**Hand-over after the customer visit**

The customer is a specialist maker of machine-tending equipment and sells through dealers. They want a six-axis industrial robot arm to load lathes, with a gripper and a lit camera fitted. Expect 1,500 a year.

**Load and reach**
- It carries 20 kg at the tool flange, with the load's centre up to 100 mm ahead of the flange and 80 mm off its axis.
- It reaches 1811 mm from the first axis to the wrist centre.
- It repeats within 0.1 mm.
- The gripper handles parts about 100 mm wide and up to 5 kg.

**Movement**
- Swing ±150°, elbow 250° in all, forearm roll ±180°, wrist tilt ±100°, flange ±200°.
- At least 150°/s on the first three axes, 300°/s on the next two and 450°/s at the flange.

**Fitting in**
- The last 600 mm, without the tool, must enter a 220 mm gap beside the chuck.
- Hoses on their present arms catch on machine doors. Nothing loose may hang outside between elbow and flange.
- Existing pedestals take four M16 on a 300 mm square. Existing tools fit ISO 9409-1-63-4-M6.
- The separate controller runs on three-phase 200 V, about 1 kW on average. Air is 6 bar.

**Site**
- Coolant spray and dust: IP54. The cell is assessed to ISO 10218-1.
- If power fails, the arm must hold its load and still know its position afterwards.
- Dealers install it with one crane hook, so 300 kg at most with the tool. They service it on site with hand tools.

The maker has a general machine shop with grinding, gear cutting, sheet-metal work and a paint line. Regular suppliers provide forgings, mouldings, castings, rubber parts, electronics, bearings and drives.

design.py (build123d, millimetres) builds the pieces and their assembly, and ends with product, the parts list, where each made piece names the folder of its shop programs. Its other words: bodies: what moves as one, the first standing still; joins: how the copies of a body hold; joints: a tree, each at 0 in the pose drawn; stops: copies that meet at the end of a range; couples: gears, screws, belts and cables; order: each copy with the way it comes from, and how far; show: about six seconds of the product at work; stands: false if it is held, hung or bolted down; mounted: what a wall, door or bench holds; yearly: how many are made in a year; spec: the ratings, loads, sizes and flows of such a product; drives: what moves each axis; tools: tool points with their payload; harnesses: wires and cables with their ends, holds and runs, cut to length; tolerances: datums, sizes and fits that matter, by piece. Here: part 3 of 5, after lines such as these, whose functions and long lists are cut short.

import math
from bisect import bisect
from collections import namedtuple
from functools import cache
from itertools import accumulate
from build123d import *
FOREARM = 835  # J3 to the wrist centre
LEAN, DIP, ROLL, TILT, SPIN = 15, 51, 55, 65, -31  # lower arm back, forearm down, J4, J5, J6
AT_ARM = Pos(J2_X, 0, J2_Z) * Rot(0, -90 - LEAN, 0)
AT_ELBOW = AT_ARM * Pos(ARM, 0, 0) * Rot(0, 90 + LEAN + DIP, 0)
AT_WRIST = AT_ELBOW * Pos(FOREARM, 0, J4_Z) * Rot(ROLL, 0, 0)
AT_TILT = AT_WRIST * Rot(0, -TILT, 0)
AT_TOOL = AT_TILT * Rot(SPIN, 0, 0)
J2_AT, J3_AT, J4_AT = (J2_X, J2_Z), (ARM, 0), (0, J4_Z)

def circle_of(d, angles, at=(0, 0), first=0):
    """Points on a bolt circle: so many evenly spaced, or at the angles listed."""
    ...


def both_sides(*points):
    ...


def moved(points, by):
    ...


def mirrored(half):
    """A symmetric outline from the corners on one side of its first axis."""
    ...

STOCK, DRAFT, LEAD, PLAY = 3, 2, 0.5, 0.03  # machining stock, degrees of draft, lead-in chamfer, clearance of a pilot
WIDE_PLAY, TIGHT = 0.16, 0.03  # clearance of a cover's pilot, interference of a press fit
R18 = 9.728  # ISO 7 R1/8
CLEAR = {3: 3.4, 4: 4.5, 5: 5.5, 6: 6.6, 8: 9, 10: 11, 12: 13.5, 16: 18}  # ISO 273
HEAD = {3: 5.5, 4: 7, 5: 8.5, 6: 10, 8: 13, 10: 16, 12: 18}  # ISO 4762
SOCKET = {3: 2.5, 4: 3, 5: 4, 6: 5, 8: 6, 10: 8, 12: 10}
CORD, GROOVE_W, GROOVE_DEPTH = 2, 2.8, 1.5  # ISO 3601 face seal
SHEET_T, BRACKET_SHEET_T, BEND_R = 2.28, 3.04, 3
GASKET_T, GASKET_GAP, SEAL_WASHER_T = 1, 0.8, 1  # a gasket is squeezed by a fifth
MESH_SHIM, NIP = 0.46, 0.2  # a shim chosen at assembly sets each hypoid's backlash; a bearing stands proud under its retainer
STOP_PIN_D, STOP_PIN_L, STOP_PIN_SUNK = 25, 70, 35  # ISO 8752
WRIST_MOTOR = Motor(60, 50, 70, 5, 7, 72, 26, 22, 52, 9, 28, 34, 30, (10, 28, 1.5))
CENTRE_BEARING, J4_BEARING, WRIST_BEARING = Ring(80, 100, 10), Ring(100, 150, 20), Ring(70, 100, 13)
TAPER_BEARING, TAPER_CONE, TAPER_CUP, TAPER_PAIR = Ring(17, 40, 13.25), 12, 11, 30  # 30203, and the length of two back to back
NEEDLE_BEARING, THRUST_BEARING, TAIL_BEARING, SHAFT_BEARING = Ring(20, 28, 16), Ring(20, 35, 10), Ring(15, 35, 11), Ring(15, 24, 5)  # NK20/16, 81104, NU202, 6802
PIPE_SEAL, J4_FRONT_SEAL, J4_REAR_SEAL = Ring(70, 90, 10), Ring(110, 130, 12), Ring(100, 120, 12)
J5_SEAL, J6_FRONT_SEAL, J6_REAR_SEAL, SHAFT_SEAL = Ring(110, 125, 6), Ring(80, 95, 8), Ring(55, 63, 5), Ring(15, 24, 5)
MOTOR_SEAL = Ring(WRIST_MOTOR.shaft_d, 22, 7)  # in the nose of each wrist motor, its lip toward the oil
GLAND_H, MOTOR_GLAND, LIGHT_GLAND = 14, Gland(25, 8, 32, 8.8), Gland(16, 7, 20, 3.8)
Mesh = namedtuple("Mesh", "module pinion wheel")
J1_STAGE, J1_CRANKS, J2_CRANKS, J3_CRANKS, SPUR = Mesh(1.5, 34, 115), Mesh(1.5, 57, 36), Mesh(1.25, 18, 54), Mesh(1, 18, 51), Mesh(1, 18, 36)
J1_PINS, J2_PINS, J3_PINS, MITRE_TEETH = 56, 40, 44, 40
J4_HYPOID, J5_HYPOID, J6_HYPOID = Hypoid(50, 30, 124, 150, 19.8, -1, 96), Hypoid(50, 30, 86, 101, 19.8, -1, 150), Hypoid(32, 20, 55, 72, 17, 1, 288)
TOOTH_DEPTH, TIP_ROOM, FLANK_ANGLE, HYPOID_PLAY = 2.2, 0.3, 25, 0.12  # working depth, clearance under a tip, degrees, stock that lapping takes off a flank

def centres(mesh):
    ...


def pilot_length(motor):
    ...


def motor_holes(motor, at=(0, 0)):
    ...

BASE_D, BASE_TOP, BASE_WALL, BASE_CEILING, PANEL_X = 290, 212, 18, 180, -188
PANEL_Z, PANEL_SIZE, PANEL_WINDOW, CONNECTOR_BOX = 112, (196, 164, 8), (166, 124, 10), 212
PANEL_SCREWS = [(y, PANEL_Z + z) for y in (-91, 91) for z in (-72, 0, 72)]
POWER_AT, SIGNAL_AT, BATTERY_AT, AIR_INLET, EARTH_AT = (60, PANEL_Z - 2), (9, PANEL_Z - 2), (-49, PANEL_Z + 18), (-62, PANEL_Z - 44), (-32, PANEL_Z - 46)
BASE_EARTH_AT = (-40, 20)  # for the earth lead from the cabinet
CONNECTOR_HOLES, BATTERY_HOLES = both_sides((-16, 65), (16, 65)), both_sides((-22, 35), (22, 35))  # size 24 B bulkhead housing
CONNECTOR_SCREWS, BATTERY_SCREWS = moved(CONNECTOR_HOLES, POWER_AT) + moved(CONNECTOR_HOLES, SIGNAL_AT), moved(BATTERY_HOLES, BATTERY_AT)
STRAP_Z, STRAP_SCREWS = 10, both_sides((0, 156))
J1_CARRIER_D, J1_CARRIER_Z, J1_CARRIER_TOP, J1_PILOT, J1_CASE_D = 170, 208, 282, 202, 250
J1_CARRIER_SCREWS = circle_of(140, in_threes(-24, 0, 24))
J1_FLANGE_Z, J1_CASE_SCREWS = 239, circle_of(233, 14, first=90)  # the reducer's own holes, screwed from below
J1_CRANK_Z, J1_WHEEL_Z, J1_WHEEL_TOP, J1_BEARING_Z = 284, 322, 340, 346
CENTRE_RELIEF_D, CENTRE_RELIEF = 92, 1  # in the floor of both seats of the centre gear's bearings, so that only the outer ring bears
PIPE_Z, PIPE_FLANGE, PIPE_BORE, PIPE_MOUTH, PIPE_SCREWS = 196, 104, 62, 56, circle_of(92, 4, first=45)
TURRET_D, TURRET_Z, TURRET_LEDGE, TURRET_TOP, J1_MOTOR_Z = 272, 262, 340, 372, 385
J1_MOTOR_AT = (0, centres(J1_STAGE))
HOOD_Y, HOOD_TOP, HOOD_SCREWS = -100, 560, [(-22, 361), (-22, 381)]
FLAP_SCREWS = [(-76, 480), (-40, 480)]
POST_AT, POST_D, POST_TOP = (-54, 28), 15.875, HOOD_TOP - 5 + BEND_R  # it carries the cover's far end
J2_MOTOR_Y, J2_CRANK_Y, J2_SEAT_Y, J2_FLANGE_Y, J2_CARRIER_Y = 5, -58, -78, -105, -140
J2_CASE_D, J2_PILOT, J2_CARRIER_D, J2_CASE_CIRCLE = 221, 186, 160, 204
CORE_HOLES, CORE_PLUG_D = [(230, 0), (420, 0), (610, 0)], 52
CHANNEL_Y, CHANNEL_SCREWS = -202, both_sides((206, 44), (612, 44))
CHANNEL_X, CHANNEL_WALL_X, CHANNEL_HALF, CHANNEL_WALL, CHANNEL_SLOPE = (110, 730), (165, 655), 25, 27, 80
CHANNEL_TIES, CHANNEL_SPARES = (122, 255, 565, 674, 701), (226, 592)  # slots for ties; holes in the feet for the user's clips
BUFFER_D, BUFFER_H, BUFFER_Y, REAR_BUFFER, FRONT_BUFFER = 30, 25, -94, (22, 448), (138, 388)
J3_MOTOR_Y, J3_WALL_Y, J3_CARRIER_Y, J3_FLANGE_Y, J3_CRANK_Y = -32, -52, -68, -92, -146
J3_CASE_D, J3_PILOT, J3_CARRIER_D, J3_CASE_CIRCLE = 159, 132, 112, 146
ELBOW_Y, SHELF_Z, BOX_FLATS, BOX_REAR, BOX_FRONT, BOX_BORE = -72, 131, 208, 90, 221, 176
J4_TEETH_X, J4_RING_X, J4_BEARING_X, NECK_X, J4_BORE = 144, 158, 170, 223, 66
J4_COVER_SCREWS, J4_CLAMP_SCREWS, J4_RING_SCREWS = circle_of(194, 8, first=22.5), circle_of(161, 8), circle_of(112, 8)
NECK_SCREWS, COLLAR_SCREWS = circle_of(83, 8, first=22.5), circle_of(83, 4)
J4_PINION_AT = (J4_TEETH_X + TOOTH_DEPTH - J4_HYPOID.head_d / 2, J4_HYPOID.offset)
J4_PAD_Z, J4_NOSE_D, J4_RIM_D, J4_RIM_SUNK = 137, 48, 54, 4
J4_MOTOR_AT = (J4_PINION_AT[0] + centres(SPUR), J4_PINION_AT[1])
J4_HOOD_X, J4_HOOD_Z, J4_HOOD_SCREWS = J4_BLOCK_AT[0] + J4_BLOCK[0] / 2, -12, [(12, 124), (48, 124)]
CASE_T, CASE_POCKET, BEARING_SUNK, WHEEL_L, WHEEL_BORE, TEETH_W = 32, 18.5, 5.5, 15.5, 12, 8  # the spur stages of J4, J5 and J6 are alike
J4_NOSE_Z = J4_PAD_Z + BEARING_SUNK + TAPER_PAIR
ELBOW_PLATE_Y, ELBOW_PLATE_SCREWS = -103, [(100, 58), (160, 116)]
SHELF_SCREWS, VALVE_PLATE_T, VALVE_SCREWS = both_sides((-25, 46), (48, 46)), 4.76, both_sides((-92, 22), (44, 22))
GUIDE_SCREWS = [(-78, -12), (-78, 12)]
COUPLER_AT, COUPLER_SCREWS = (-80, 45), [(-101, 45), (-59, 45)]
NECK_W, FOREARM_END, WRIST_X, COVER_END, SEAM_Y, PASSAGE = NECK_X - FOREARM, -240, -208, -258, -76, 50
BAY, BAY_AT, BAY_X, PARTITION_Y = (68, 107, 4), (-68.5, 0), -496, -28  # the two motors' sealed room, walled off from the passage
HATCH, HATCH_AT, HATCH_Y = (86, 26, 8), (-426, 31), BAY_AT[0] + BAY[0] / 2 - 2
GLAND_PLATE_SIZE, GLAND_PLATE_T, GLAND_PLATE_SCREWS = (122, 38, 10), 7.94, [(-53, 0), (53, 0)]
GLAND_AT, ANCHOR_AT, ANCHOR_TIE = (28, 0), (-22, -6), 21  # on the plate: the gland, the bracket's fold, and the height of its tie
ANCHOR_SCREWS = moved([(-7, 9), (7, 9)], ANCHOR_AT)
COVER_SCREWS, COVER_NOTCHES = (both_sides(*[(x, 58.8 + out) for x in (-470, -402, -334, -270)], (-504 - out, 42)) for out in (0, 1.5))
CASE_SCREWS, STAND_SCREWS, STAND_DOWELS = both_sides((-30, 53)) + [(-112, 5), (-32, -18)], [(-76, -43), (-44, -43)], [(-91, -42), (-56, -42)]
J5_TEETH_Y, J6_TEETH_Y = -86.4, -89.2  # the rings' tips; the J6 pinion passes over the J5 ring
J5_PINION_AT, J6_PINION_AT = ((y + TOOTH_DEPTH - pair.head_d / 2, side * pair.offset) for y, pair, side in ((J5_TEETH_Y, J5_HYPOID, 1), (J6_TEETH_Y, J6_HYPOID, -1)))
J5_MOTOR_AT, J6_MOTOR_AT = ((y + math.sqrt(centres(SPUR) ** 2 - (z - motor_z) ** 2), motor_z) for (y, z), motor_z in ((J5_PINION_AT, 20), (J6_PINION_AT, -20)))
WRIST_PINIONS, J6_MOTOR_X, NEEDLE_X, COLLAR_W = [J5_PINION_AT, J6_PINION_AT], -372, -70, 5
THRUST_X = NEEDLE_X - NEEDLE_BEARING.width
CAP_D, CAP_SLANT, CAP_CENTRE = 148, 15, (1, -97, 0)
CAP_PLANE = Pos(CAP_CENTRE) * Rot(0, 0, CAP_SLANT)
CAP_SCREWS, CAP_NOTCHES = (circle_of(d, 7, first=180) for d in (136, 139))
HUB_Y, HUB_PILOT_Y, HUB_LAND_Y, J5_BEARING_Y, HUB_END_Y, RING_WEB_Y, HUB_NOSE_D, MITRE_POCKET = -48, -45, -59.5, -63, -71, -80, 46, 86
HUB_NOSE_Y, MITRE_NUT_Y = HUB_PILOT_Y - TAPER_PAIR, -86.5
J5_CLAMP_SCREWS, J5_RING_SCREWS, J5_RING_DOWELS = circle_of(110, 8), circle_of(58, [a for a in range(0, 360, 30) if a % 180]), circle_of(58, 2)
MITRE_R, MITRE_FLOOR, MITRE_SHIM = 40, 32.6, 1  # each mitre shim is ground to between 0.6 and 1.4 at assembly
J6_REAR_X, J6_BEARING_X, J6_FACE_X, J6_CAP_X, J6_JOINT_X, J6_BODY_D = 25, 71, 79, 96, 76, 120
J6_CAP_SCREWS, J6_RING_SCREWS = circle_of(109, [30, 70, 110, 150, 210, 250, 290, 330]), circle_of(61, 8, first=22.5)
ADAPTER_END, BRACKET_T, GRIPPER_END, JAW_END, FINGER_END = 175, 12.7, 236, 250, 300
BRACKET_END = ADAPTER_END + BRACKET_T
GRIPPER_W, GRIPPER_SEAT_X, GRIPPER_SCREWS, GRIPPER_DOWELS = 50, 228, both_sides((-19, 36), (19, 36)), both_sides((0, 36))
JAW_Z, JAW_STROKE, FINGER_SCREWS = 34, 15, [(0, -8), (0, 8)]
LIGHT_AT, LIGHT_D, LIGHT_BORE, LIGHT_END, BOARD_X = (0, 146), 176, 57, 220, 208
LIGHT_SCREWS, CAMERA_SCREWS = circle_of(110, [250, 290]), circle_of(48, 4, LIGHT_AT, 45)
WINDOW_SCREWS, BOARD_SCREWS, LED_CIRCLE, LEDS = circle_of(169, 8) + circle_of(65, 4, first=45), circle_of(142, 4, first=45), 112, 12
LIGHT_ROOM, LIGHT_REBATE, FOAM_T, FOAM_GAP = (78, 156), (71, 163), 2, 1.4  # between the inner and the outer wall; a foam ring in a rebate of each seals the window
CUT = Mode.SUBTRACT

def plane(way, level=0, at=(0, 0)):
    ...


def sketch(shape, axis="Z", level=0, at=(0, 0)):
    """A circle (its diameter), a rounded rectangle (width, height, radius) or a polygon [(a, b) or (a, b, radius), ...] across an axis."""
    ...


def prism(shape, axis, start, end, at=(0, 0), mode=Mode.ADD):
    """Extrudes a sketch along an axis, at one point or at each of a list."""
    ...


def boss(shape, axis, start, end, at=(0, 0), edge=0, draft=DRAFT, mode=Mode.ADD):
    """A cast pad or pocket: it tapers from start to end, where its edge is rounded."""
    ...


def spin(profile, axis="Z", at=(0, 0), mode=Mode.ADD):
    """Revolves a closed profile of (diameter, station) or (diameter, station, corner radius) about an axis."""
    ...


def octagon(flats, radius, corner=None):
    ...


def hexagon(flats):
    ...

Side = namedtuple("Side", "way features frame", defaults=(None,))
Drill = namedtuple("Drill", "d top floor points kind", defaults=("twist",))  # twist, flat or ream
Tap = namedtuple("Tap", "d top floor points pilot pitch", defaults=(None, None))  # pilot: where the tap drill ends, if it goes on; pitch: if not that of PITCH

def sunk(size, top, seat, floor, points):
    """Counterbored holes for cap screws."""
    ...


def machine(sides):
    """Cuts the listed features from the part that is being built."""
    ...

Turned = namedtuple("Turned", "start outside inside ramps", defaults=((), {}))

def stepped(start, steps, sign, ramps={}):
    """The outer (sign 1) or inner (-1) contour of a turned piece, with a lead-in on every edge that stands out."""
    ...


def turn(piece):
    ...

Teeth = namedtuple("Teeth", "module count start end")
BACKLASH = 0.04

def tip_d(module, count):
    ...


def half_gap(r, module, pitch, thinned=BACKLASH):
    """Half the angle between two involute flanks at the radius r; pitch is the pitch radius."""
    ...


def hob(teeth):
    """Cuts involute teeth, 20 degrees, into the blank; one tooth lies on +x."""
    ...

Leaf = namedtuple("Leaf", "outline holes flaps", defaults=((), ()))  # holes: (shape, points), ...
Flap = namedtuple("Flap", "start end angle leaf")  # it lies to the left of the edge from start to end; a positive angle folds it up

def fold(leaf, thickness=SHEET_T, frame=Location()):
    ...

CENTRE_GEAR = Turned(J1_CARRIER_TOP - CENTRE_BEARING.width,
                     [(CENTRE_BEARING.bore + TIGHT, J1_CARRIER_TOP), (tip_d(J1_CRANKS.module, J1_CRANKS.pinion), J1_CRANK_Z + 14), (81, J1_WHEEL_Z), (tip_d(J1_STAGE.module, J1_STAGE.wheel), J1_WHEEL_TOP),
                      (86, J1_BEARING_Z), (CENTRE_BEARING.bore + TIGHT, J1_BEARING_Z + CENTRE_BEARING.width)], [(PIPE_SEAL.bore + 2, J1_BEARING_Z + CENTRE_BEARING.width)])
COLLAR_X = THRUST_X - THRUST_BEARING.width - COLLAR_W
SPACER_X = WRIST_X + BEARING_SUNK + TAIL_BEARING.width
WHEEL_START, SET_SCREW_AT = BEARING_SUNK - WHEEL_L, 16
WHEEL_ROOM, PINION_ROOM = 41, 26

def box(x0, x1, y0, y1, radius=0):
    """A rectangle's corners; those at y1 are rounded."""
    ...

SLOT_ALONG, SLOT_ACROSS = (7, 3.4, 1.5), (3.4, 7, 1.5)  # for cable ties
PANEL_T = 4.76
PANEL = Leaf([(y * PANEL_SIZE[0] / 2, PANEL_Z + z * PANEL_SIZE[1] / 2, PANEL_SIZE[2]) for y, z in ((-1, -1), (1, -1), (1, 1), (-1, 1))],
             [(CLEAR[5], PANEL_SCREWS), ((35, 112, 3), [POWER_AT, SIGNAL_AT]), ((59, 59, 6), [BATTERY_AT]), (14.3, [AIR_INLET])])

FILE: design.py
HOOD = Leaf([(-38, 351, 4), (-10, 351, 4), (-10, 420), (-3, 440), (-3, HOOD_TOP - 5), (-66, HOOD_TOP - 5), (-66, HOOD_TOP - 12), (-70, 540), (-88, 476), (-88, 470), (-28, 470), (-28, 433), (-38, 418)],
            [(CLEAR[6], HOOD_SCREWS), (CLEAR[4], FLAP_SCREWS)],
            [Flap((-66, HOOD_TOP - 5), (-3, HOOD_TOP - 5), -90, Leaf(box(0, 63, 0, 136, 8), [(CLEAR[6], [(POST_AT[0] + 66, POST_AT[1] - HOOD_Y - BEND_R)])])), Flap((-88, 476), (-70, 540), -90, Leaf(box(0, math.dist((-88, 476), (-70, 540)), 0, 56, 8)))])


def make_turret_cable_cover():
    with BuildPart() as hood:
        fold(HOOD, BRACKET_SHEET_T)
    return hood.part


POST_CUTS = [Side("-Z", [Tap(8, TURRET_TOP, TURRET_TOP + 16, [(0, 0)])]), Side("+Z", [Tap(6, POST_TOP, POST_TOP - 12, [(0, 0)])])]


def make_cover_post():
    with BuildPart() as post:
        prism(POST_D, "Z", TURRET_TOP, POST_TOP)
        machine(POST_CUTS)
    return post.part


FLAP_T, FLAP = 2, Leaf([(-92, 412, 4), (-29, 412, 4), (-29, 488, 4), (-82, 488, 3), (-86, 468), (-92, 466)], [(CLEAR[4], FLAP_SCREWS)])


def make_cable_flap():
    with BuildPart() as flap:
        fold(FLAP, FLAP_T)
    return flap.part


def channel_side(first):
    """A wall of the channel with its foot; first is the station where its fold begins."""
    length, slope, round_ = CHANNEL_WALL_X[1] - CHANNEL_WALL_X[0], math.radians(CHANNEL_SLOPE), 2 * BEND_R + SHEET_T
    out = CHANNEL_SCREWS[0][1] - CHANNEL_HALF - round_ * math.sin(slope) - CHANNEL_WALL * math.cos(slope)
    foot = Leaf(box(0, length, 0, out + 9, 5), [(CLEAR[6] + 0.4, [(abs(x - first), out) for x, _ in CHANNEL_SCREWS[::2]]), (CLEAR[4], [(abs(x - first), out) for x in CHANNEL_SPARES])])
    return Leaf(box(0, length, 0, CHANNEL_WALL), flaps=[Flap((0, CHANNEL_WALL), (length, CHANNEL_WALL), CHANNEL_SLOPE, foot)])


CHANNEL_ROOF = CHANNEL_Y - (2 * BEND_R + SHEET_T) * (1 - math.cos(math.radians(CHANNEL_SLOPE))) - CHANNEL_WALL * math.sin(math.radians(CHANNEL_SLOPE))
CHANNEL_EDGE = [(CHANNEL_X[0], 32), (CHANNEL_WALL_X[0] - 4, 32), (CHANNEL_WALL_X[0] - 4, CHANNEL_HALF - 2), (CHANNEL_WALL_X[0], CHANNEL_HALF - 2), (CHANNEL_WALL_X[0], CHANNEL_HALF),
                (CHANNEL_WALL_X[1], CHANNEL_HALF), (CHANNEL_WALL_X[1], CHANNEL_HALF - 2), (CHANNEL_WALL_X[1] + 4, CHANNEL_HALF - 2), (CHANNEL_WALL_X[1] + 4, 32), (CHANNEL_X[1], 32, 6)]
CHANNEL = Leaf(mirrored(CHANNEL_EDGE), [(SLOT_ALONG, both_sides(*[(x, 16) for x in CHANNEL_TIES])), (CLEAR[3], [(x, -8) for x in CHANNEL_TIES[-2:]])],
               [Flap((CHANNEL_X[0], -32), (CHANNEL_X[0], 32), 20, Leaf(box(0, 64, 0, 21, 5))),
                Flap((CHANNEL_WALL_X[0], CHANNEL_HALF), (CHANNEL_WALL_X[1], CHANNEL_HALF), -CHANNEL_SLOPE, channel_side(CHANNEL_WALL_X[0])),
                Flap((CHANNEL_WALL_X[1], -CHANNEL_HALF), (CHANNEL_WALL_X[0], -CHANNEL_HALF), -CHANNEL_SLOPE, channel_side(CHANNEL_WALL_X[1]))])


def make_cable_channel():
    with BuildPart() as channel:
        fold(CHANNEL)
    return channel.part

ELBOW_PLATE = Leaf([(64, 86, 5), (87, 60), (114, 0, 6), (146, 4, 6), (198, 67), (223, 84, 5), (196, 126, 6), (148, 128, 10)], [(CLEAR[8], ELBOW_PLATE_SCREWS), (8, [(181, 88), (181, 69)]), (6, [(122, 26), (146, 26)])])


def make_elbow_cable_plate():
    with BuildPart() as plate:
        fold(ELBOW_PLATE, BRACKET_SHEET_T)
    return plate.part


J4_HOOD_SIDES, J4_HOOD_H = (-16, 76), J4_PAD_Z - 4 - J4_HOOD_Z
J4_HOOD = Leaf([(J4_HOOD_SIDES[0], J4_PAD_Z - 4), (J4_HOOD_SIDES[0], J4_HOOD_Z), (J4_HOOD_SIDES[0] + 3, J4_HOOD_Z), (J4_HOOD_SIDES[0] + 3, J4_HOOD_Z - 3), (J4_HOOD_SIDES[1] - 3, J4_HOOD_Z - 3),
                (J4_HOOD_SIDES[1] - 3, J4_HOOD_Z), (J4_HOOD_SIDES[1], J4_HOOD_Z), (J4_HOOD_SIDES[1], J4_PAD_Z - 4)], [(CLEAR[5], J4_HOOD_SCREWS)],
               [Flap((J4_HOOD_SIDES[0], J4_HOOD_Z), (J4_HOOD_SIDES[0], J4_PAD_Z - 4), -90, Leaf(box(0, J4_HOOD_H, 0, 56, 5))),
                Flap((J4_HOOD_SIDES[1], J4_PAD_Z - 4), (J4_HOOD_SIDES[1], J4_HOOD_Z), -90, Leaf(box(0, J4_HOOD_H, 0, 88, 5))),
                Flap((J4_HOOD_SIDES[1] - 3, J4_HOOD_Z - 3), (J4_HOOD_SIDES[0] + 3, J4_HOOD_Z - 3), -90, Leaf(box(0, 74, 0, 72, 5)))])


def make_j4_motor_cover():
    with BuildPart() as hood:
        fold(J4_HOOD)
    return hood.part


GUIDE = Leaf([(-88, -20, 5), (-24, -20), (-24, 20), (-88, 20, 5)], [(CLEAR[5], GUIDE_SCREWS)], [Flap((-24, 20), (-24, -20), 90, Leaf(box(0, 40, 0, 52, 6), [(SLOT_ACROSS, [(x, y) for x in (11, 29) for y in (18, 42)])]))])


def make_j4_cable_bracket():
    with BuildPart() as bracket:
        fold(GUIDE)
    return bracket.part


GLAND_PLATE = Leaf(GLAND_PLATE_SIZE)
GLAND_PLATE_CUTS = [Side("+Z", [Tap(MOTOR_GLAND.thread, GLAND_PLATE_T, -3, [GLAND_AT], -5.5), Tap(4, GLAND_PLATE_T, -2, ANCHOR_SCREWS), Drill(CLEAR[5], GLAND_PLATE_T, -0.5, GLAND_PLATE_SCREWS)])]


def make_gland_plate():
    with BuildPart() as plate:
        fold(GLAND_PLATE, GLAND_PLATE_T)
        machine(GLAND_PLATE_CUTS)
    return plate.part


ANCHOR_ENDS = moved([(14, 0), (-14, 0)], ANCHOR_AT)
ANCHOR = Leaf(box(ANCHOR_ENDS[1][0], ANCHOR_ENDS[0][0], ANCHOR_AT[1], ANCHOR_AT[1] + 16, 5), [(CLEAR[4], ANCHOR_SCREWS)],
              [Flap(*ANCHOR_ENDS, -90, Leaf(box(0, 28, 0, ANCHOR_TIE + 11, 8), [(SLOT_ALONG, [(14, ANCHOR_TIE + side * 5) for side in (-1, 1)])]))])


def make_forearm_cable_bracket():
    with BuildPart() as bracket:
        fold(ANCHOR)
    return bracket.part


def washer(od, bore, *holes):
    return Leaf(od, [(bore, [(0, 0)]), *holes])


# Rubber gaskets, and shims behind the hypoid rings. Where a joint carries load, metal or a bearing's ring sets the gap
WRIST_GASKET = Leaf(mirrored([(-120.5, 54, 26), (-50.5, 54, 24)]), [(WHEEL_ROOM, WRIST_PINIONS), (PINION_ROOM, [J5_MOTOR_AT, J6_MOTOR_AT]), (CLEAR[5], CASE_SCREWS[2:3])])
COVER_GASKET = Leaf(mirrored([(BAY_X - 1, 54, 2), (COVER_END - 0.1, 54), (COVER_END - 0.1, 63), (-513, 63, 24), (-531, 37, 50), (-536, 10, 40)]),
                    [(CLEAR[4], COVER_SCREWS)])
# The cover's screws stand parallel to its end seam, so that gasket is foam, which a hand squeezes
END_GASKET = Leaf(mirrored([(-116, 28, 20), (-112, 40, 20), (-103, 54, 4), (SEAM_Y - GASKET_GAP, 54), (SEAM_Y - GASKET_GAP, 63), (-103, 60, 25), (-119, 42, 25), (-122.5, 14, 60)]))
PANEL_GASKET = Leaf(PANEL.outline, [(PANEL_WINDOW, [(0, POWER_AT[1])]), (CLEAR[5], PANEL_SCREWS)])
HATCH_GASKET = Leaf(GLAND_PLATE_SIZE, [(HATCH, [(0, 0)]), (CLEAR[5], GLAND_PLATE_SCREWS)])
CAP_GASKET = washer(CAP_D - 1, 127, (CLEAR[4], CAP_SCREWS))
J4_GASKET = washer(J4_BEARING.bore - 0.3, J4_BORE, (CLEAR[6], NECK_SCREWS), (CLEAR[5], COLLAR_SCREWS))
J6_GASKET = washer(J6_BODY_D - 1, WRIST_BEARING.od + 0.3, (CLEAR[4], J6_CAP_SCREWS))
FLANGE_GASKET = washer(WRIST_BEARING.bore - 0.3, PASSAGE, (CLEAR[4], J6_RING_SCREWS))
J4_SHIM, J5_SHIM, J6_SHIM = washer(124, J4_REAR_SEAL.bore + 0.3, (CLEAR[5], J4_RING_SCREWS)), washer(80, WRIST_BEARING.bore + 0.3), washer(24, TAPER_BEARING.bore + 0.1)
# A shim behind each mitre gear brings its cone to the wrist centre. The ring has a second ahead of its bearing: the two add up to one sum, which keeps the flange gasket's gap
MITRE_PINION_SHIM, MITRE_RING_SHIM = washer(27, TAPER_BEARING.bore + 0.3), washer(J6_FRONT_SEAL.bore, WRIST_BEARING.bore + 0.3)


def make_wrist_gasket():
    with BuildPart() as gasket:
        fold(WRIST_GASKET, GASKET_T)
    return gasket.part


def make_cover_gasket():
    with BuildPart() as gasket:
        fold(COVER_GASKET, GASKET_T)
    return gasket.part


def make_cover_end_gasket():
    with BuildPart() as gasket:
        fold(END_GASKET, FOAM_T)
    return gasket.part


def make_panel_gasket():
    with BuildPart() as gasket:
        fold(PANEL_GASKET, GASKET_T)
    return gasket.part


def make_hatch_gasket():
    with BuildPart() as gasket:
        fold(HATCH_GASKET, GASKET_T)
    return gasket.part


def make_cap_gasket():
    with BuildPart() as gasket:
        fold(CAP_GASKET, GASKET_T)
    return gasket.part


def make_j4_gasket():
    with BuildPart() as gasket:
        fold(J4_GASKET, GASKET_T)
    return gasket.part


def make_j6_gasket():
    with BuildPart() as gasket:
        fold(J6_GASKET, GASKET_T)
    return gasket.part


def make_flange_gasket():
    with BuildPart() as gasket:
        fold(FLANGE_GASKET, GASKET_T)
    return gasket.part


def make_j4_mesh_shim():
    with BuildPart() as shim:
        fold(J4_SHIM, MESH_SHIM)
    return shim.part


def make_j5_mesh_shim():
    with BuildPart() as shim:
        fold(J5_SHIM, MESH_SHIM)
    return shim.part


def make_j6_mesh_shim():
    with BuildPart() as shim:
        fold(J6_SHIM, MESH_SHIM)
    return shim.part


def make_mitre_pinion_shim():
    with BuildPart() as shim:
        fold(MITRE_PINION_SHIM, MITRE_SHIM)
    return shim.part


def make_mitre_ring_shim():
    with BuildPart() as shim:
        fold(MITRE_RING_SHIM, MITRE_SHIM)
    return shim.part


VALVE_PLATE = Leaf([(-110, -58, 6), (62, -58, 6), (62, 58, 6), (-110, 58, 6)], [(CLEAR[6], SHELF_SCREWS)])
VALVE_PLATE_CUTS = [Side("+Z", [Tap(4, VALVE_PLATE_T, -2, VALVE_SCREWS + COUPLER_SCREWS)])]


def make_valve_plate():
    with BuildPart() as plate:
        fold(VALVE_PLATE, VALVE_PLATE_T)
        machine(VALVE_PLATE_CUTS)
    return plate.part


WINDOW_T, WINDOW = 2, Leaf(LIGHT_D, [(LIGHT_BORE, [(0, 0)]), (CLEAR[3] + 0.4, WINDOW_SCREWS)])


def make_light_window():
    with BuildPart() as window:
        fold(WINDOW, WINDOW_T)
    return window.part


INNER_WINDOW_GASKET, OUTER_WINDOW_GASKET = washer(LIGHT_ROOM[0], LIGHT_REBATE[0]), washer(LIGHT_REBATE[1], LIGHT_ROOM[1])


def make_inner_window_gasket():
    with BuildPart() as gasket:
        fold(INNER_WINDOW_GASKET, FOAM_T)
    return gasket.part


def make_outer_window_gasket():
    with BuildPart() as gasket:
        fold(OUTER_WINDOW_GASKET, FOAM_T)
    return gasket.part


BOARD_T, BOARD_D, BOARD_BORE, BOARD_HOLE = 1.6, 154, 80, 3.4


def make_light_board():
    with BuildPart() as board:
        prism(BOARD_D, "Z", 0, BOARD_T)
        prism(BOARD_BORE, "Z", 0, BOARD_T, mode=CUT)
        prism(BOARD_HOLE, "Z", 0, BOARD_T, BOARD_SCREWS, CUT)
    return board.part


# ================================================================ bought units, to their catalogue sizes
@cache
def make_screw(standard, size, length):
    with BuildPart() as screw:
        shank = [(0, -length), (size - 0.6, -length), (size, 0.3 - length), (size, 0)]
        if standard == "ISO4762":
            top, key = size, SOCKET[size]
            spin([*shank, (HEAD[size], 0), (HEAD[size], 0.9 * top), (0.9 * HEAD[size], top), (0, top)])
        elif standard == "ISO7380":
            top, key = 0.55 * size, {3: 2, 4: 2.5, 5: 3, 6: 4, 8: 5}[size]
            spin([*shank, (1.75 * size, 0), (1.75 * size, 0.2 * top), (1.4 * size, 0.7 * top), (0.85 * size, top), (0, top)])
        else:
            top, key = 0, size / 2
            spin([*shank, (0, 0)])
        prism(hexagon(key), "Z", top, top - 0.55 * (top or size), mode=CUT)
    return screw.part


def make_nut(size, flats, height):
    with BuildPart() as nut:
        prism(hexagon(flats), "Z", 0, height)
        prism(size, "Z", 0, height, mode=CUT)
    return nut.part


def make_plain_ring(bore, od, width):
    """Washers, shims and, without a bore, dowels."""
    with BuildPart() as ring:
        spin([(bore, 0), (od, 0), (od, width), (bore, width)])
    return ring.part


def make_o_ring(bore):
    with BuildPart() as ring:
        Torus((bore + CORD) / 2, CORD / 2)
    return ring.part


@cache
def make_bearing_ring(size, outer):
    """The rolling elements are drawn as a ridge on the inner ring, in a track of the outer one"""
    pitch, middle, ridge = size.bore + 0.42 * (size.od - size.bore), size.width / 2, min(size.width / 4, (size.od - size.bore) / 8)
    gap, seat, edge = (0.08, size.od, -0.6) if outer else (0, size.bore, 0.6)
    with BuildPart() as ring:
        spin([(seat + edge, 0), (seat, 0.3), (seat, size.width - 0.3), (seat + edge, size.width), (pitch + gap, size.width), (pitch + gap, middle + ridge), (pitch + gap + 2 * ridge, middle), (pitch + gap, middle - ridge), (pitch + gap, 0)])
    return ring.part


@cache
def make_taper_ring(outer):
    """The cone's back lies on z = 0, and its rollers are drawn as one with it"""
    bore, od, width = TAPER_BEARING
    track = lambda z: (37.6 - 0.46 * z + 0.08 * outer, z)
    cup = [track(width - TAPER_CUP), (od, width - TAPER_CUP), (od, width - 1), (od - 2, width), track(width)]
    cone = [(bore + 2, 0), (28, 0), (28, 1.5), track(1.5), track(11), (25, 11), (25, TAPER_CONE), (bore, TAPER_CONE), (bore, 1)]
    with BuildPart() as ring:
        spin(cup if outer else cone)
    return ring.part


def make_thrust_ring(outer):
    """The housing washer lies on z = 0, and the rollers are drawn as one with it"""
    bore, od, width = THRUST_BEARING
    washer_t = 2.75
    with BuildPart() as ring:
        turn(Turned(0, [(od, washer_t), (od - 1, width - washer_t)], [(bore + 1, width - washer_t)]) if outer else Turned(width - washer_t, [(od - 0.4, width)], [(bore, width)]))
    return ring.part


def make_needle_bearing():
    """Its needles run on the pinion's ground shank, and are drawn as one with the ring"""
    bore, od, width = NEEDLE_BEARING
    with BuildPart() as ring:
        turn(Turned(0, [(od, width)], [(bore + 0.6, 2), (bore + 0.02, width - 2), (bore + 0.6, width)]))
    return ring.part


def make_lip_seal(size):
    """The air side lies on z = 0."""
    shape = [(0.93, 0), (1, 0.1), (1, 0.9), (0.93, 1), (0.74, 1), (0.72, 0.28), (0.34, 0.28), (0.42, 0.9), (0.23, 0.95), (0, 0.72), (0.2, 0.28), (0.22, 0)]
    with BuildPart() as seal:
        spin([(size.bore + a * (size.od - size.bore), b * size.width) for a, b in shape])
    return seal.part


KEY_W, KEY_L, KEY_SUNK = 4, 10, 2.5  # DIN 6885 A


def make_key():
    with BuildPart() as key:
        with BuildSketch():
            SlotOverall(KEY_L, KEY_W)
        extrude(amount=KEY_W)
        chamfer(key.faces().sort_by(Axis.Z)[0].edges() + key.faces().sort_by(Axis.Z)[-1].edges(), 0.2)
    return key.part


def key_seat(shaft, station):
    return Plane((shaft / 2 - KEY_SUNK, 0, station), x_dir=(0, 0, 1), z_dir=(1, 0, 0)).location


def key_slot(shaft, station):
    with BuildSketch(key_seat(shaft, station)) as slot:
        SlotOverall(KEY_L, KEY_W)
    return slot.sketch


def motor_body(motor):
    return octagon(motor.square - 2, 3, motor.circle / 2 - HEAD[motor.screw] / 2 - 1.5)


def socket_reach(motor):
    return (motor.square + motor.sockets[0]) / 2 - 1


def make_motor_stator(motor):
    """Flange face on z = 0, the shaft toward +z."""
    with BuildPart() as stator:
        prism(octagon(motor.square, 2, motor.circle / 2 + motor.screw + 1), "Z", -motor.flange, 0)
        prism(motor.pilot - PLAY, "Z", 0, pilot_length(motor))
        prism(motor_body(motor), "Z", -motor.stator, -motor.flange)
        prism(CLEAR[motor.screw], "Z", -motor.flange, 0, motor_holes(motor), CUT)
        prism(motor.rotor_d + 1, "Z", -motor.stator, -2 * motor.flange, mode=CUT)
        prism(motor.shaft_d + 0.04, "Z", -motor.stator, 6, mode=CUT)
        if motor.sockets:
            prism(motor.sockets, "Z", -20, -8, (socket_reach(motor), 0))  # power and encoder sockets
            prism(MOTOR_SEAL.od, "Z", pilot_length(motor) - MOTOR_SEAL.width, pilot_length(motor), mode=CUT)
    return stator.part


def make_motor_rotor(motor):
    shaft, disc = motor.shaft_d - 0.02, -motor.stator - motor.brake / 2
    with BuildPart() as rotor:
        spin([(0, motor.shaft_l), (shaft - 1, motor.shaft_l), (shaft, motor.shaft_l - 0.5), (shaft, -2 * motor.flange - 0.1), (motor.rotor_d, -2 * motor.flange - 0.1), (motor.rotor_d, 0.1 - motor.stator),
              (shaft, 0.1 - motor.stator), (shaft, disc + 2), (motor.disc_d, disc + 2), (motor.disc_d, disc - 2), (shaft, disc - 2), (shaft, -motor.stator - motor.brake - 8), (0, -motor.stator - motor.brake - 8)])
        if motor.sockets:
            prism((3, 3 - 0.02, 0), "Z", 9, 19, (motor.shaft_d / 2 - 0.3, 0))  # key
        else:
            prism((7, 8 - 0.02, 0), "Z", 9, motor.shaft_l - 4, (motor.shaft_d / 2 - 0.5, 0))  # key
            prism(6, "Z", motor.shaft_l - 24, motor.shaft_l, mode=CUT)
    return rotor.part


POWER_SOCKET_R, ENCODER_SOCKET_R = 72, 62


def make_motor_brake(motor):
    disc = -motor.stator - motor.brake / 2
    with BuildPart() as brake:
        prism(motor_body(motor), "Z", -motor.stator - motor.brake, -motor.stator)
        chamfer(brake.edges().group_by(Axis.Z)[0] + brake.edges().group_by(Axis.Z)[-1], 1)
        prism(motor.shaft_d + 0.04, "Z", -motor.stator - motor.brake, -motor.stator, mode=CUT)
        prism(motor.disc_d + 2, "Z", disc - 2.2, disc + 2.2, mode=CUT)
        if not motor.sockets:
            prism(24, "X", motor.square / 2 - 4, POWER_SOCKET_R, (0, disc))
    return brake.part


def make_motor_encoder(motor):
    foot = -motor.stator - motor.brake
    with BuildPart() as encoder:
        boss(motor.cap_d, "Z", foot, foot - motor.cap, edge=motor.cap / 5, draft=4)
        prism(motor.shaft_d + 1, "Z", foot, foot - 10, mode=CUT)
        if not motor.sockets:
            prism((26, 20, 4), "X", 30, ENCODER_SOCKET_R, (0, foot - 12))
    return encoder.part


def main_bearings(d, stations, way=1):
    """The two rows of a reducer's angular-contact bearings, as ridges along a diameter."""
    return [p for z in stations for p in ((d, z - 3), (d + 6, z), (d, z + 3))][::way]


Reducer = namedtuple("Reducer", "carrier_d output back bore mesh crank width rows")  # output: the bolted face; crank: where the spur wheels begin
J1_REDUCER = Reducer(J1_CARRIER_D, J1_CARRIER_Z, J1_CARRIER_TOP, PIPE_SEAL.bore + 1, J1_CRANKS, J1_CRANK_Z, 12, (226, 268))
J2_REDUCER = Reducer(J2_CARRIER_D, J2_CARRIER_Y, J2_CRANK_Y - 3, 28, J2_CRANKS, J2_CRANK_Y, 10, (-118, -72))
J3_REDUCER = Reducer(J3_CARRIER_D, J3_CARRIER_Y, J3_CRANK_Y + 12, 23, J3_CRANKS, J3_CRANK_Y, 10, (-124, -86))


def crank_profile(reducer, play=0):
    """A crankshaft with its eccentrics drawn as one collar"""
    way = math.copysign(1, reducer.output - reducer.back)
    stations = [reducer.back + way * z for z in (-8, 12 - play, 38 + play, 50 + play)]
    return [(0, stations[0]), (14 + play, stations[0]), (14 + play, stations[1]), (20 + play, stations[1]), (20 + play, stations[2]), (14 + play, stations[2]), (14 + play, stations[3]), (0, stations[3])]


def make_carrier(reducer, size, screws, recess=None):
    low, high = sorted((reducer.output, reducer.back))
    with BuildPart() as carrier:
        spin([(reducer.bore, low), (reducer.carrier_d - PLAY, low), *main_bearings(reducer.carrier_d - PLAY, reducer.rows), (reducer.carrier_d - PLAY, high), (reducer.bore, high)])
        for at in circle_of(2 * centres(reducer.mesh), 3):
            spin(crank_profile(reducer, 0.06), "Z", at, CUT)
        prism(size, "Z", reducer.output, reducer.output + math.copysign(2 * size, reducer.back - reducer.output), screws, CUT)
        if recess:
            prism(recess[0], "Z", *recess[1:], mode=CUT)
        if reducer is J1_REDUCER:
            prism(CENTRE_RELIEF_D, "Z", recess[1] - CENTRE_RELIEF, recess[1], mode=CUT)
        else:  # the crank bores, through which the grease passes
            prism(reducer.carrier_d / 4, "Z", reducer.output, crank_profile(reducer, -1)[-1][1], circle_of(2 * centres(reducer.mesh), 3), CUT)
    return carrier.part


def make_crank_gear(reducer):
    with BuildPart() as crank:
        prism(tip_d(reducer.mesh.module, reducer.mesh.wheel), "Z", reducer.crank, reducer.crank + reducer.width)
        hob(Teeth(reducer.mesh.module, reducer.mesh.wheel, reducer.crank, reducer.crank + reducer.width))
        spin(crank_profile(reducer))
    return crank.part


def make_reducer_case(reducer, start, outside, hole, screws, o_ring=None):
    bore = reducer.carrier_d + 0.05
    with BuildPart() as case:
        spin([*stepped(start, outside, 1), (bore, outside[-1][1]), *main_bearings(bore, reducer.rows, -1), (bore, start)])
        prism(hole, "Z", start, outside[-1][1], screws, CUT)
        if o_ring:
            root, at = o_ring
            spin([(root, at - GROOVE_W / 2), (root + 4, at - GROOVE_W / 2), (root + 4, at + GROOVE_W / 2), (root, at + GROOVE_W / 2)], mode=CUT)
    return case.part


def hypoid_lead(pair):
    """The pinion's lead, and its lead angle, for a mesh at the middle of the ring's teeth."""
    along, round_ = math.sqrt(((pair.inner + pair.outer) / 4) ** 2 - pair.offset ** 2), math.pi * (pair.head_d - TOOTH_DEPTH)
    lead = round(pair.offset / (pair.teeth / (2 * math.pi) - along / round_), 1)
    return lead, math.atan(lead / round_)


def tooth_gap(pitch):
    """Across a gap: (from its middle, under the tips)."""
    half = lambda depth: pitch / 4 + HYPOID_PLAY / 2 + (TOOTH_DEPTH / 2 - depth) * math.tan(math.radians(FLANK_ANGLE))
    return [(side * half(depth), depth) for side, depth in ((-1, -0.2), (1, -0.2), (1, TOOTH_DEPTH + TIP_ROOM), (-1, TOOTH_DEPTH + TIP_ROOM))]


def ring_teeth(pair, face):
    """Cuts the spiral gaps of a hypoid ring whose teeth look toward -z. They follow involutes, one lead apart."""
    lead, slant = hypoid_lead(pair)
    pitch = lead * math.cos(slant)
    base = pitch * pair.teeth / (2 * math.pi)
    first, last = (math.sqrt((d / 2) ** 2 - base ** 2) for d in (pair.inner - 3, pair.outer + 4))
    strings = [first + (last - first) * k / 4 for k in range(5)]
    gap = Solid.make_loft([(Rot(0, 0, -pair.hand * math.degrees(s / base)) * sketch(tooth_gap(pitch), "X", base, (pair.hand * s, face))).outer_wire() for s in strings])
    add([gap.rotate(Axis.Z, 360 * k / pair.teeth) for k in range(pair.teeth)], mode=CUT)


def make_j4_ring_gear():
    with BuildPart() as gear:
        turn(Turned(J4_TEETH_X, [(J4_HYPOID.outer, J4_RING_X - MESH_SHIM)], [(J4_HYPOID.inner, J4_RING_X - 7), (J4_REAR_SEAL.bore, J4_RING_X - MESH_SHIM)]))
        ring_teeth(J4_HYPOID, J4_TEETH_X)
        prism(CLEAR[5], "Z", J4_TEETH_X, J4_RING_X, J4_RING_SCREWS, CUT)
    return gear.part


def make_j5_ring_gear():
    back = HUB_END_Y - 0.3
    with BuildPart() as gear:
        turn(Turned(J5_TEETH_Y, [(J5_HYPOID.outer, RING_WEB_Y - 0.7), (88, RING_WEB_Y + 2.5), (80, J5_BEARING_Y - WRIST_BEARING.width - MESH_SHIM), (WRIST_BEARING.bore, back)],
                    [(J5_HYPOID.inner, J5_TEETH_Y + 2.7), (J6_HYPOID.outer + 2, RING_WEB_Y), (HUB_NOSE_D, back)]))
        ring_teeth(J5_HYPOID, J5_TEETH_Y)
        machine([Side("-Z", sunk(4, RING_WEB_Y, RING_WEB_Y + 4, HUB_END_Y, J5_RING_SCREWS))])
        prism((6, 5 + PLAY, 2.45), "Z", RING_WEB_Y, HUB_END_Y, J5_RING_DOWELS, CUT)  # radial slots: the pilot centres it, and the dowels take torque only
    return gear.part


def spline(play):
    """DIN 5480 17 x 0.8 x 20, with straight flanks"""
    return [circle_of(d - play, [360 * (k + share) / 20])[0] for k in range(20) for d, share in ((15.4, 0), (16.8, 0.22), (16.8, 0.5), (15.4, 0.72))]


def make_j6_ring_gear():
    back = HUB_NOSE_Y - MESH_SHIM
    with BuildPart() as gear:
        turn(Turned(J6_TEETH_Y, [(J6_HYPOID.outer, RING_WEB_Y - 1), (42, back - 1.5), (26, back)], [(J6_HYPOID.inner, MITRE_NUT_Y), (14, back)]))
        ring_teeth(J6_HYPOID, J6_TEETH_Y)
        prism(spline(0), "Z", J6_TEETH_Y, HUB_NOSE_Y, mode=CUT)
    return gear.part


PINION_KEY_AT = -3


def make_hypoid_pinion(pair, reach, shank):
    """Stations from the gear case's open face; the ring's axis lies at reach, and the thread is turned by the pair's phase to mesh with it."""
    lead, radius = hypoid_lead(pair)[0], pair.head_d / 2
    tip = round(reach - math.sqrt((pair.inner / 2) ** 2 - pair.offset ** 2)) + 1
    half_turns = math.ceil(2 * (tip - reach + math.sqrt((pair.outer / 2) ** 2 - (pair.offset - 6) ** 2)) / lead) + 1
    with BuildPart(mode=Mode.PRIVATE) as half_turn:
        path = Edge.make_helix(lead, lead / 2, radius, lefthand=pair.hand < 0)
        sweep(sketch([(radius - depth, along) for along, depth in tooth_gap(lead)], "Y"), path, is_frenet=True)
    with BuildPart() as pinion:
        turn(Turned(WHEEL_START - 7, [(10, WHEEL_START + 0.5), (WHEEL_BORE, BEARING_SUNK + 0.5), *shank, (pair.head_d, tip)]))
        for k in range(half_turns):
            add(Pos(0, 0, tip - k * lead / 2) * Rot(0, 0, pair.phase + 180 * k) * half_turn.part, mode=CUT)
        extrude(key_slot(WHEEL_BORE, PINION_KEY_AT), KEY_W, mode=CUT)
    return pinion.part


J4_SHANK = [(TAPER_BEARING.bore, J4_NOSE_Z - J4_PAD_Z), (25, J4_NOSE_Z - J4_PAD_Z + 2.4)]
WRIST_SHANK = [(d, x - WRIST_X) for d, x in ((TAIL_BEARING.bore, SPACER_X), (THRUST_BEARING.bore, COLLAR_X), (33, COLLAR_X + COLLAR_W), (NEEDLE_BEARING.bore, -54))]


def mitre_rim():
    """The toothed rim of a mitre gear whose cones meet at the origin, from its front round to its back."""
    return [(65, 36.4), (71.2, 33.2), (82.8, 38.6), (72, -HUB_PILOT_Y - MITRE_SHIM)]


def mitre_teeth():
    """Cuts straight bevel teeth, 20 degree involutes on the back cone; the pair shares BACKLASH."""
    module, cone = 2 * MITRE_R / MITRE_TEETH, MITRE_R * math.sqrt(2)
    flank = [(r * math.cos(half_gap(r, module, cone, BACKLASH / 2)) - cone, r * math.sin(half_gap(r, module, cone, BACKLASH / 2))) for r in (cone - 1.25 * module, cone, cone + 1.15 * module)]
    gaps = []
    for part in (0.8, 1.06):
        one, other = ([(a * part, side * b * part) for a, b in flank] for side in (1, -1))
        with BuildSketch(Plane((MITRE_R * part, 0, MITRE_R * part), x_dir=(1, 0, -1), z_dir=(1, 0, 1))) as across:
            with BuildLine():
                ThreePointArc(*one)
                Line(one[2], other[2])
                ThreePointArc(*other)
                Line(other[0], one[0])
            make_face()
        gaps.append(across.sketch.face().outer_wire())
    gap = Solid.make_loft(gaps, True)
    add([gap.rotate(Axis.Z, 360 * k / MITRE_TEETH) for k in range(MITRE_TEETH)], mode=CUT)


def make_mitre_pinion():
    back, splined, nut = -HUB_PILOT_Y - MITRE_SHIM, -HUB_NOSE_Y - 0.3, -MITRE_NUT_Y
    with BuildPart() as gear:
        spin([(0, 36.4), *mitre_rim(), (TAPER_BEARING.bore, back), (TAPER_BEARING.bore, splined), (12, splined), (12, nut + 8), (0, nut + 8)])
        mitre_teeth()
        prism([(x, -y) for x, y in spline(PLAY)], "Z", splined, nut - 0.5)
    return gear.part


def make_mitre_ring():
    back = J6_BEARING_X - MITRE_SHIM
    with BuildPart() as gear:
        spin([(PASSAGE + 2, J6_REAR_X - 1), (J6_REAR_SEAL.bore, J6_REAR_X + 2), (J6_REAR_SEAL.bore, 36.4), *mitre_rim(), (72, back - 4), (80, back - 4), (80, back),
              (WRIST_BEARING.bore, back), (WRIST_BEARING.bore, J6_JOINT_X - GASKET_GAP), (PASSAGE, J6_JOINT_X - GASKET_GAP), (PASSAGE, J6_REAR_X - 1)])
        mitre_teeth()
        add(gear.part.rotate(Axis.Z, 180 / MITRE_TEETH), mode=Mode.REPLACE)
        prism(4, "Z", J6_JOINT_X - 13, J6_JOINT_X, J6_RING_SCREWS, CUT)
    return gear.part


def make_taper_plug():
    with BuildPart() as plug:
        prism(R18, "Z", -8, 0)
        prism(hexagon(5), "Z", -4, 0, mode=CUT)
    return plug.part


def make_screw_ring():
    """It preloads a pinion's bearings and takes their thrust."""
    with BuildPart() as ring:
        spin([(27, 0), (34.6, 0), (34.6, 0.5), (36, 0.5), (36, 6.5), (27, 6.5)])
        prism((38, 3, 0), "Z", 5, 6.5, mode=CUT)
    return ring.part


def make_core_plug():
    with BuildPart() as plug:
        spin([(0, -7), (CORE_PLUG_D + TIGHT, -7, 2), (CORE_PLUG_D + TIGHT, 0), (CORE_PLUG_D - 3, 0), (CORE_PLUG_D - 3, -5.5, 0.5), (0, -5.5)])
    return plug.part


def make_sight_glass():
    with BuildPart() as glass:
        prism(16, "Z", -6, 0)
        prism(hexagon(18), "Z", 0, 4)
        prism(12, "Z", 2.5, 4, mode=CUT)
    return glass.part


def make_stop_pin():
    """A slotted spring pin, closed to its hole."""
    with BuildPart() as pin:
        spin([(15, 0), (STOP_PIN_D - 2, 0), (STOP_PIN_D + TIGHT, 3), (STOP_PIN_D + TIGHT, STOP_PIN_L - 3), (STOP_PIN_D - 2, STOP_PIN_L), (15, STOP_PIN_L)])
        prism((STOP_PIN_D, 1.5, 0), "Z", 0, STOP_PIN_L, (STOP_PIN_D / 2, 0), CUT)
    return pin.part


def make_buffer():
    with BuildPart() as buffer:
        spin([(0, -20), (8, -20), (8, 0), (BUFFER_D, 0), (BUFFER_D, BUFFER_H, 2), (0, BUFFER_H)])
    return buffer.part


def make_bushing(hole, bore, rim, length):
    """It lines the mouth of a bore, which lies on z = 0, with a round lip."""
    with BuildPart() as bushing:
        spin([(bore, -length, 1), (hole, -length), (hole, 0), (rim, 0), (rim, 4, 1), (bore, 4, 3.8)])
    return bushing.part


def make_gland(size):
    """Two halves that close round a ready-made harness, drawn as one"""
    with BuildPart() as gland:
        prism(size.thread, "Z", -size.length, 0)
        prism(hexagon(size.flats), "Z", 0, GLAND_H)
        spin([(0, -size.length), (2 * size.bore, -size.length), (size.bore, 0), (size.bore, GLAND_H - 6), (2 * size.bore, GLAND_H), (0, GLAND_H)], mode=CUT)
    return gland.part


def make_coupler():
    with BuildPart() as coupler:
        prism((52, 22, 4), "Z", 0, 4)
        prism((30, 22, 2), "Z", 4, 28)
        prism(CLEAR[4], "Z", 0, 4, moved(COUPLER_SCREWS, [-v for v in COUPLER_AT]), CUT)
    return coupler.part


def make_eye_bolt(eye):
    bar = (eye.outer - eye.inner) / 2
    with BuildPart() as bolt:
        spin([(0, -eye.length), (eye.thread, -eye.length), (eye.thread, 0), (eye.inner, 0), (eye.inner, 0.3 * bar), (1.7 * bar, 0.8 * bar), (0, 0.8 * bar)])
        with Locations(Plane.XZ.shift_origin((0, 0, eye.outer / 2 + 0.5))):
            Torus((eye.inner + bar) / 2, bar / 2 - 0.2)
    return bolt.part


def make_base_connector():
    """Heavy-duty bulkhead housing, size 24 B, on the panel's outer face."""
    with BuildPart() as housing:
        prism((43, 140, 4), "Z", 0, 4)
        prism((43, 120, 5), "Z", 4, 28)
        prism((34.1, 111.1, 2), "Z", 0, 28, mode=CUT)
        prism((30, 115, 0), "Z", 14, 18, mode=CUT)
        prism(CLEAR[4], "Z", 0, 4, CONNECTOR_HOLES, CUT)
    return housing.part


def make_connector_insert():
    """A frame with six contact modules."""
    with BuildPart() as insert:
        prism((34, 111, 2), "Z", -16, 24)
        prism((30, 115, 0), "Z", 14, 18)
        prism((26, 12, 1), "Z", 20, 24, [(0, 14.6 * (k - 2.5)) for k in range(6)], CUT)
    return insert.part


def make_battery_box():
    with BuildPart() as battery:
        prism((58, 58, 6), "Z", -52, 0)
        prism((64, 80, 5), "Z", 0, 4)
        boss((58, 58, 8), "Z", 4, 14, edge=2)
        prism(CLEAR[4], "Z", 0, 4, BATTERY_HOLES, CUT)
    return battery.part


def make_air_inlet():
    with BuildPart() as union:
        prism(14, "Z", -18, 14)
        prism(hexagon(17), "Z", 0, 5)
        prism(4, "Z", -18, 14, mode=CUT)
    return union.part


def make_valve_terminal():
    """Five valve slices and a tall bus node on one rail."""
    with BuildPart() as terminal:
        prism((152, 60, 3), "Z", 0, 6, (-24, 0))
        prism((98, 56, 2), "Z", 6, 20, (-11, 0))
        prism((16, 62, 2), "Z", 20, 36, [(-50 + 19 * k, 0) for k in range(5)])
        prism((28, 52, 2), "Z", 6, 46, (-73, 0))
        prism((22, 36, 3), "Z", 46, 118, (-73, -8))
        prism(CLEAR[4], "Z", 0, 6, VALVE_SCREWS, CUT)
    return terminal.part


RACK_X, GUIDE_X, GRIPPER_PORTS, PORT_Y = 215, 223, [(213, -6), (213, -24)], GRIPPER_W / 2 + 12


def jaw_guide(end, play=0):
    half = [(end, 8 - play), (GUIDE_X + 7 - play, 8 - play), (GUIDE_X + 7 - play, 13 - play), (GUIDE_X + play, 13 - play)]
    return half + [(x, -y) for x, y in half[::-1]]

def make_gripper_body():
    with BuildPart() as body:
        prism((GRIPPER_W, 100, 3), "X", BRACKET_END, GRIPPER_END)
        prism((4, 5, 0), "Z", -50, 50, both_sides((204, GRIPPER_W / 2), (222, GRIPPER_W / 2)), CUT)  # sensor grooves
        for side in (1, -1):
            prism(jaw_guide(GRIPPER_END), "Z", side * (JAW_Z - 15 - JAW_STROKE), side * (JAW_Z + 15), mode=CUT)
        prism((26, 96, 0), "X", RACK_X, GUIDE_X, mode=CUT)
        prism(5, "X", RACK_X - 6, RACK_X, mode=CUT)
        machine([Side("+X", sunk(5, GRIPPER_END, GRIPPER_SEAT_X, BRACKET_END - 1, GRIPPER_SCREWS))])
        for shape, at in zip((5, (5 + PLAY, 6, 2.45)), GRIPPER_DOWELS):  # a hole and a slot
            prism(shape, "X", BRACKET_END, BRACKET_END + 7, at, CUT)
        prism(9.8, "Y", GRIPPER_W / 2 - 1, PORT_Y, GRIPPER_PORTS)  # push-in fittings
    return body.part


def make_gripper_jaw():
    with BuildPart() as jaw:
        prism(jaw_guide(JAW_END, PLAY), "Z", -15, 15)
        prism([(RACK_X + PLAY, -42), (GUIDE_X - PLAY, -42), (GUIDE_X - PLAY, -15), (GUIDE_X + 1, -15), (GUIDE_X + 1, 10), (RACK_X + PLAY, 10)], "Y", 6 + PLAY, 13 - PLAY)  # rack
        prism(5, "X", JAW_END - 10, JAW_END, FINGER_SCREWS, CUT)
    return jaw.part


def make_gripper_pinion():
    with BuildPart() as pinion:
        turn(Turned(RACK_X - 6 + PLAY, [(5 - PLAY, RACK_X + PLAY), (12, GUIDE_X - PLAY)]))
    return pinion.part


CLIP_X, CLIP_BORE, CLIP_T, CLIP_REACH = ADAPTER_END + BRACKET_T / 2, 11, 0.8, 13


def make_tool_clip():
    with BuildPart() as clip:
        prism((10, CLIP_REACH + 5, 0), "Z", 0, 2 * CLIP_T, (0, (CLIP_REACH - 5) / 2))
        prism(CLIP_BORE + 2 * CLIP_T - 0.02, "X", -5, 5, (CLIP_REACH, CLIP_T + CLIP_BORE / 2))
        prism(CLIP_BORE, "X", -5, 5, (CLIP_REACH, CLIP_T + CLIP_BORE / 2), CUT)
        prism(CLEAR[4], "Z", 0, 2 * CLIP_T, mode=CUT)
    return clip.part


CAMERA_BACK = ADAPTER_END - 42


def make_camera():
    with BuildPart() as camera:
        prism((44, 44, 4), "Z", CAMERA_BACK, ADAPTER_END)
        spin([(0, ADAPTER_END), (30, ADAPTER_END), (30, 196), (33, 196), (33, 214), (27, 214), (24, 211), (0, 212)])
        prism(3, "Z", ADAPTER_END - 10, ADAPTER_END, moved(CAMERA_SCREWS, (0, -LIGHT_AT[1])), CUT)
    return camera.part


# ================================================================ screws
HERE = Location()
AT_CAP = AT_WRIST * CAP_PLANE * Pos(0, -GASKET_GAP, 0)
AT_COVER = AT_WRIST * Pos(0, -GASKET_GAP, 0)
AT_JAWS = [AT_TOOL * Rot(turn_, 0, 0) * Pos(0, 0, JAW_Z) for turn_ in (0, 180)]
PANEL_FACE, VALVE_Z, J4_MOTOR_Z = PANEL_X - GASKET_GAP - PANEL_T, SHELF_Z + VALVE_PLATE_T, J4_PAD_Z - CASE_T


def on(frame, way, level=0, at=(0, 0), turned=0):
    """The place of a piece whose z points this way in a link's frame."""
    return frame * plane(way, level, at).location * Rot(0, 0, turned)


def meshing(mesh, toward, pinion_turned=0):
    """How far a wheel that lies in this direction from its pinion is turned."""
    return toward + 180 + 180 / mesh.wheel + (toward - pinion_turned) * mesh.pinion / mesh.wheel


def crank_places(axis, mesh):
    return [axis * Pos(*at) * Rot(0, 0, meshing(mesh, 120 * k)) for k, at in enumerate(circle_of(2 * centres(mesh), 3))]


J2_AXIS, J3_AXIS, J4_AXIS, J5_AXIS, J6_AXIS = on(AT_ARM, "+Y"), on(AT_ELBOW, "+Y"), on(AT_WRIST, "+X", -FOREARM), on(AT_TILT, "+Y"), on(AT_TOOL, "+X")
GEARBOX_AXIS, MITRE_AXIS, LIGHT_AXIS = on(AT_ELBOW, "+X", 0, J4_AT), on(AT_TILT, "-Y", turned=-SPIN), on(AT_TOOL, "+X", 0, LIGHT_AT)
J1_SHAFT = on(HERE, "+Z", 0, J1_MOTOR_AT, meshing(Mesh(J1_STAGE.module, J1_STAGE.wheel, J1_STAGE.pinion), 90))
CRANKS = {"J1": crank_places(HERE, J1_CRANKS), "J2": crank_places(J2_AXIS, J2_CRANKS), "J3": crank_places(J3_AXIS, J3_CRANKS)}
FLIP = Rot(180, 0, 0)
AT_GLAND_PLATE = on(AT_WRIST, "-Y", HATCH_Y - GASKET_GAP, HATCH_AT)
LARGE_MOTORS = [on(HERE, "-Z", J1_MOTOR_Z, J1_MOTOR_AT, 180), on(HERE, "-Y", J2_MOTOR_Y, J2_AT, -90)]
LARGE_ROTORS = [J1_SHAFT * Pos(0, 0, J1_MOTOR_Z) * FLIP, J2_AXIS * Pos(0, 0, J2_MOTOR_Y) * FLIP]
J3_MOTOR, J3_ROTOR = on(AT_ELBOW, "-Y", J3_MOTOR_Y, turned=-90), J3_AXIS * Pos(0, 0, J3_MOTOR_Y) * FLIP
WRIST_MOTORS = [on(AT_ELBOW, "+Z", J4_MOTOR_Z, J4_MOTOR_AT, 180), on(AT_WRIST, "+X", FOREARM_END, J5_MOTOR_AT, 180), on(AT_WRIST, "+X", J6_MOTOR_X, J6_MOTOR_AT, 180)]
MOTOR_SEALS = [place * Pos(0, 0, pilot_length(WRIST_MOTOR) - MOTOR_SEAL.width) for place in WRIST_MOTORS]
SMALL_ROTORS = [place * Rot(0, 0, 180) for place in WRIST_MOTORS]
PINIONS = [on(frame, way, face, at, meshing(SPUR, math.degrees(math.atan2(at[1] - motor[1], at[0] - motor[0])), 180)) for frame, way, face, at, motor in
           ((AT_ELBOW, "+Z", J4_PAD_Z, J4_PINION_AT, J4_MOTOR_AT), (AT_WRIST, "+X", WRIST_X, J5_PINION_AT, J5_MOTOR_AT), (AT_WRIST, "+X", WRIST_X, J6_PINION_AT, J6_MOTOR_AT))]
TAPER_PAIRS = [PINIONS[0] * Pos(0, 0, BEARING_SUNK), J5_AXIS * Pos(0, 0, HUB_NOSE_Y)]
TAPER_BEARINGS = [place * end for place in TAPER_PAIRS for end in (Pos(0, 0, TAPER_PAIR) * FLIP, HERE)]
THRUST_BEARINGS = [on(AT_WRIST, way, x, at) for at in WRIST_PINIONS for way, x in (("-X", THRUST_X), ("+X", COLLAR_X - THRUST_BEARING.width))]
NEEDLE_BEARINGS, TAIL_BEARINGS = ([on(AT_WRIST, "+X", x, at) for at in WRIST_PINIONS] for x in (THRUST_X, WRIST_X + BEARING_SUNK))
CENTRE_BEARINGS = [Pos(0, 0, z) for z in (CENTRE_GEAR.start, J1_BEARING_Z)]
WRIST_BEARINGS = [J5_AXIS * Pos(0, 0, J5_BEARING_Y - WRIST_BEARING.width), J6_AXIS * Pos(0, 0, J6_BEARING_X)]

Screws = namedtuple("Screws", "size length body places standard", defaults=("ISO4762",))


def seats(frame, way, level, points):
    return [on(frame, way, level, at) for at in points]


SCREWS = {
    "Pipe screw": Screws(5, 14, "base", seats(HERE, "+Z", PIPE_Z + 6, PIPE_SCREWS)),
    "J1 carrier screw": Screws(12, 45, "base", seats(HERE, "-Z", BASE_CEILING, J1_CARRIER_SCREWS)),
    "Strap screw": Screws(5, 10, "base", seats(HERE, "-Z", STRAP_Z - SHEET_T, STRAP_SCREWS)),
    "Panel screw": Screws(5, 14, "base", seats(HERE, "-X", PANEL_FACE, PANEL_SCREWS)),
    "Earth screw": Screws(5, 12, "base", seats(HERE, "-X", PANEL_FACE, [EARTH_AT])),
    "Base earth screw": Screws(5, 10, "base", seats(HERE, "-X", PANEL_X - 0.6, [BASE_EARTH_AT])),
    "Connector screw": Screws(4, 8, "base", seats(HERE, "-X", PANEL_FACE - 4, CONNECTOR_SCREWS + BATTERY_SCREWS)),
    "J1 case screw": Screws(10, 40, "turret", seats(HERE, "-Z", J1_FLANGE_Z, J1_CASE_SCREWS)),
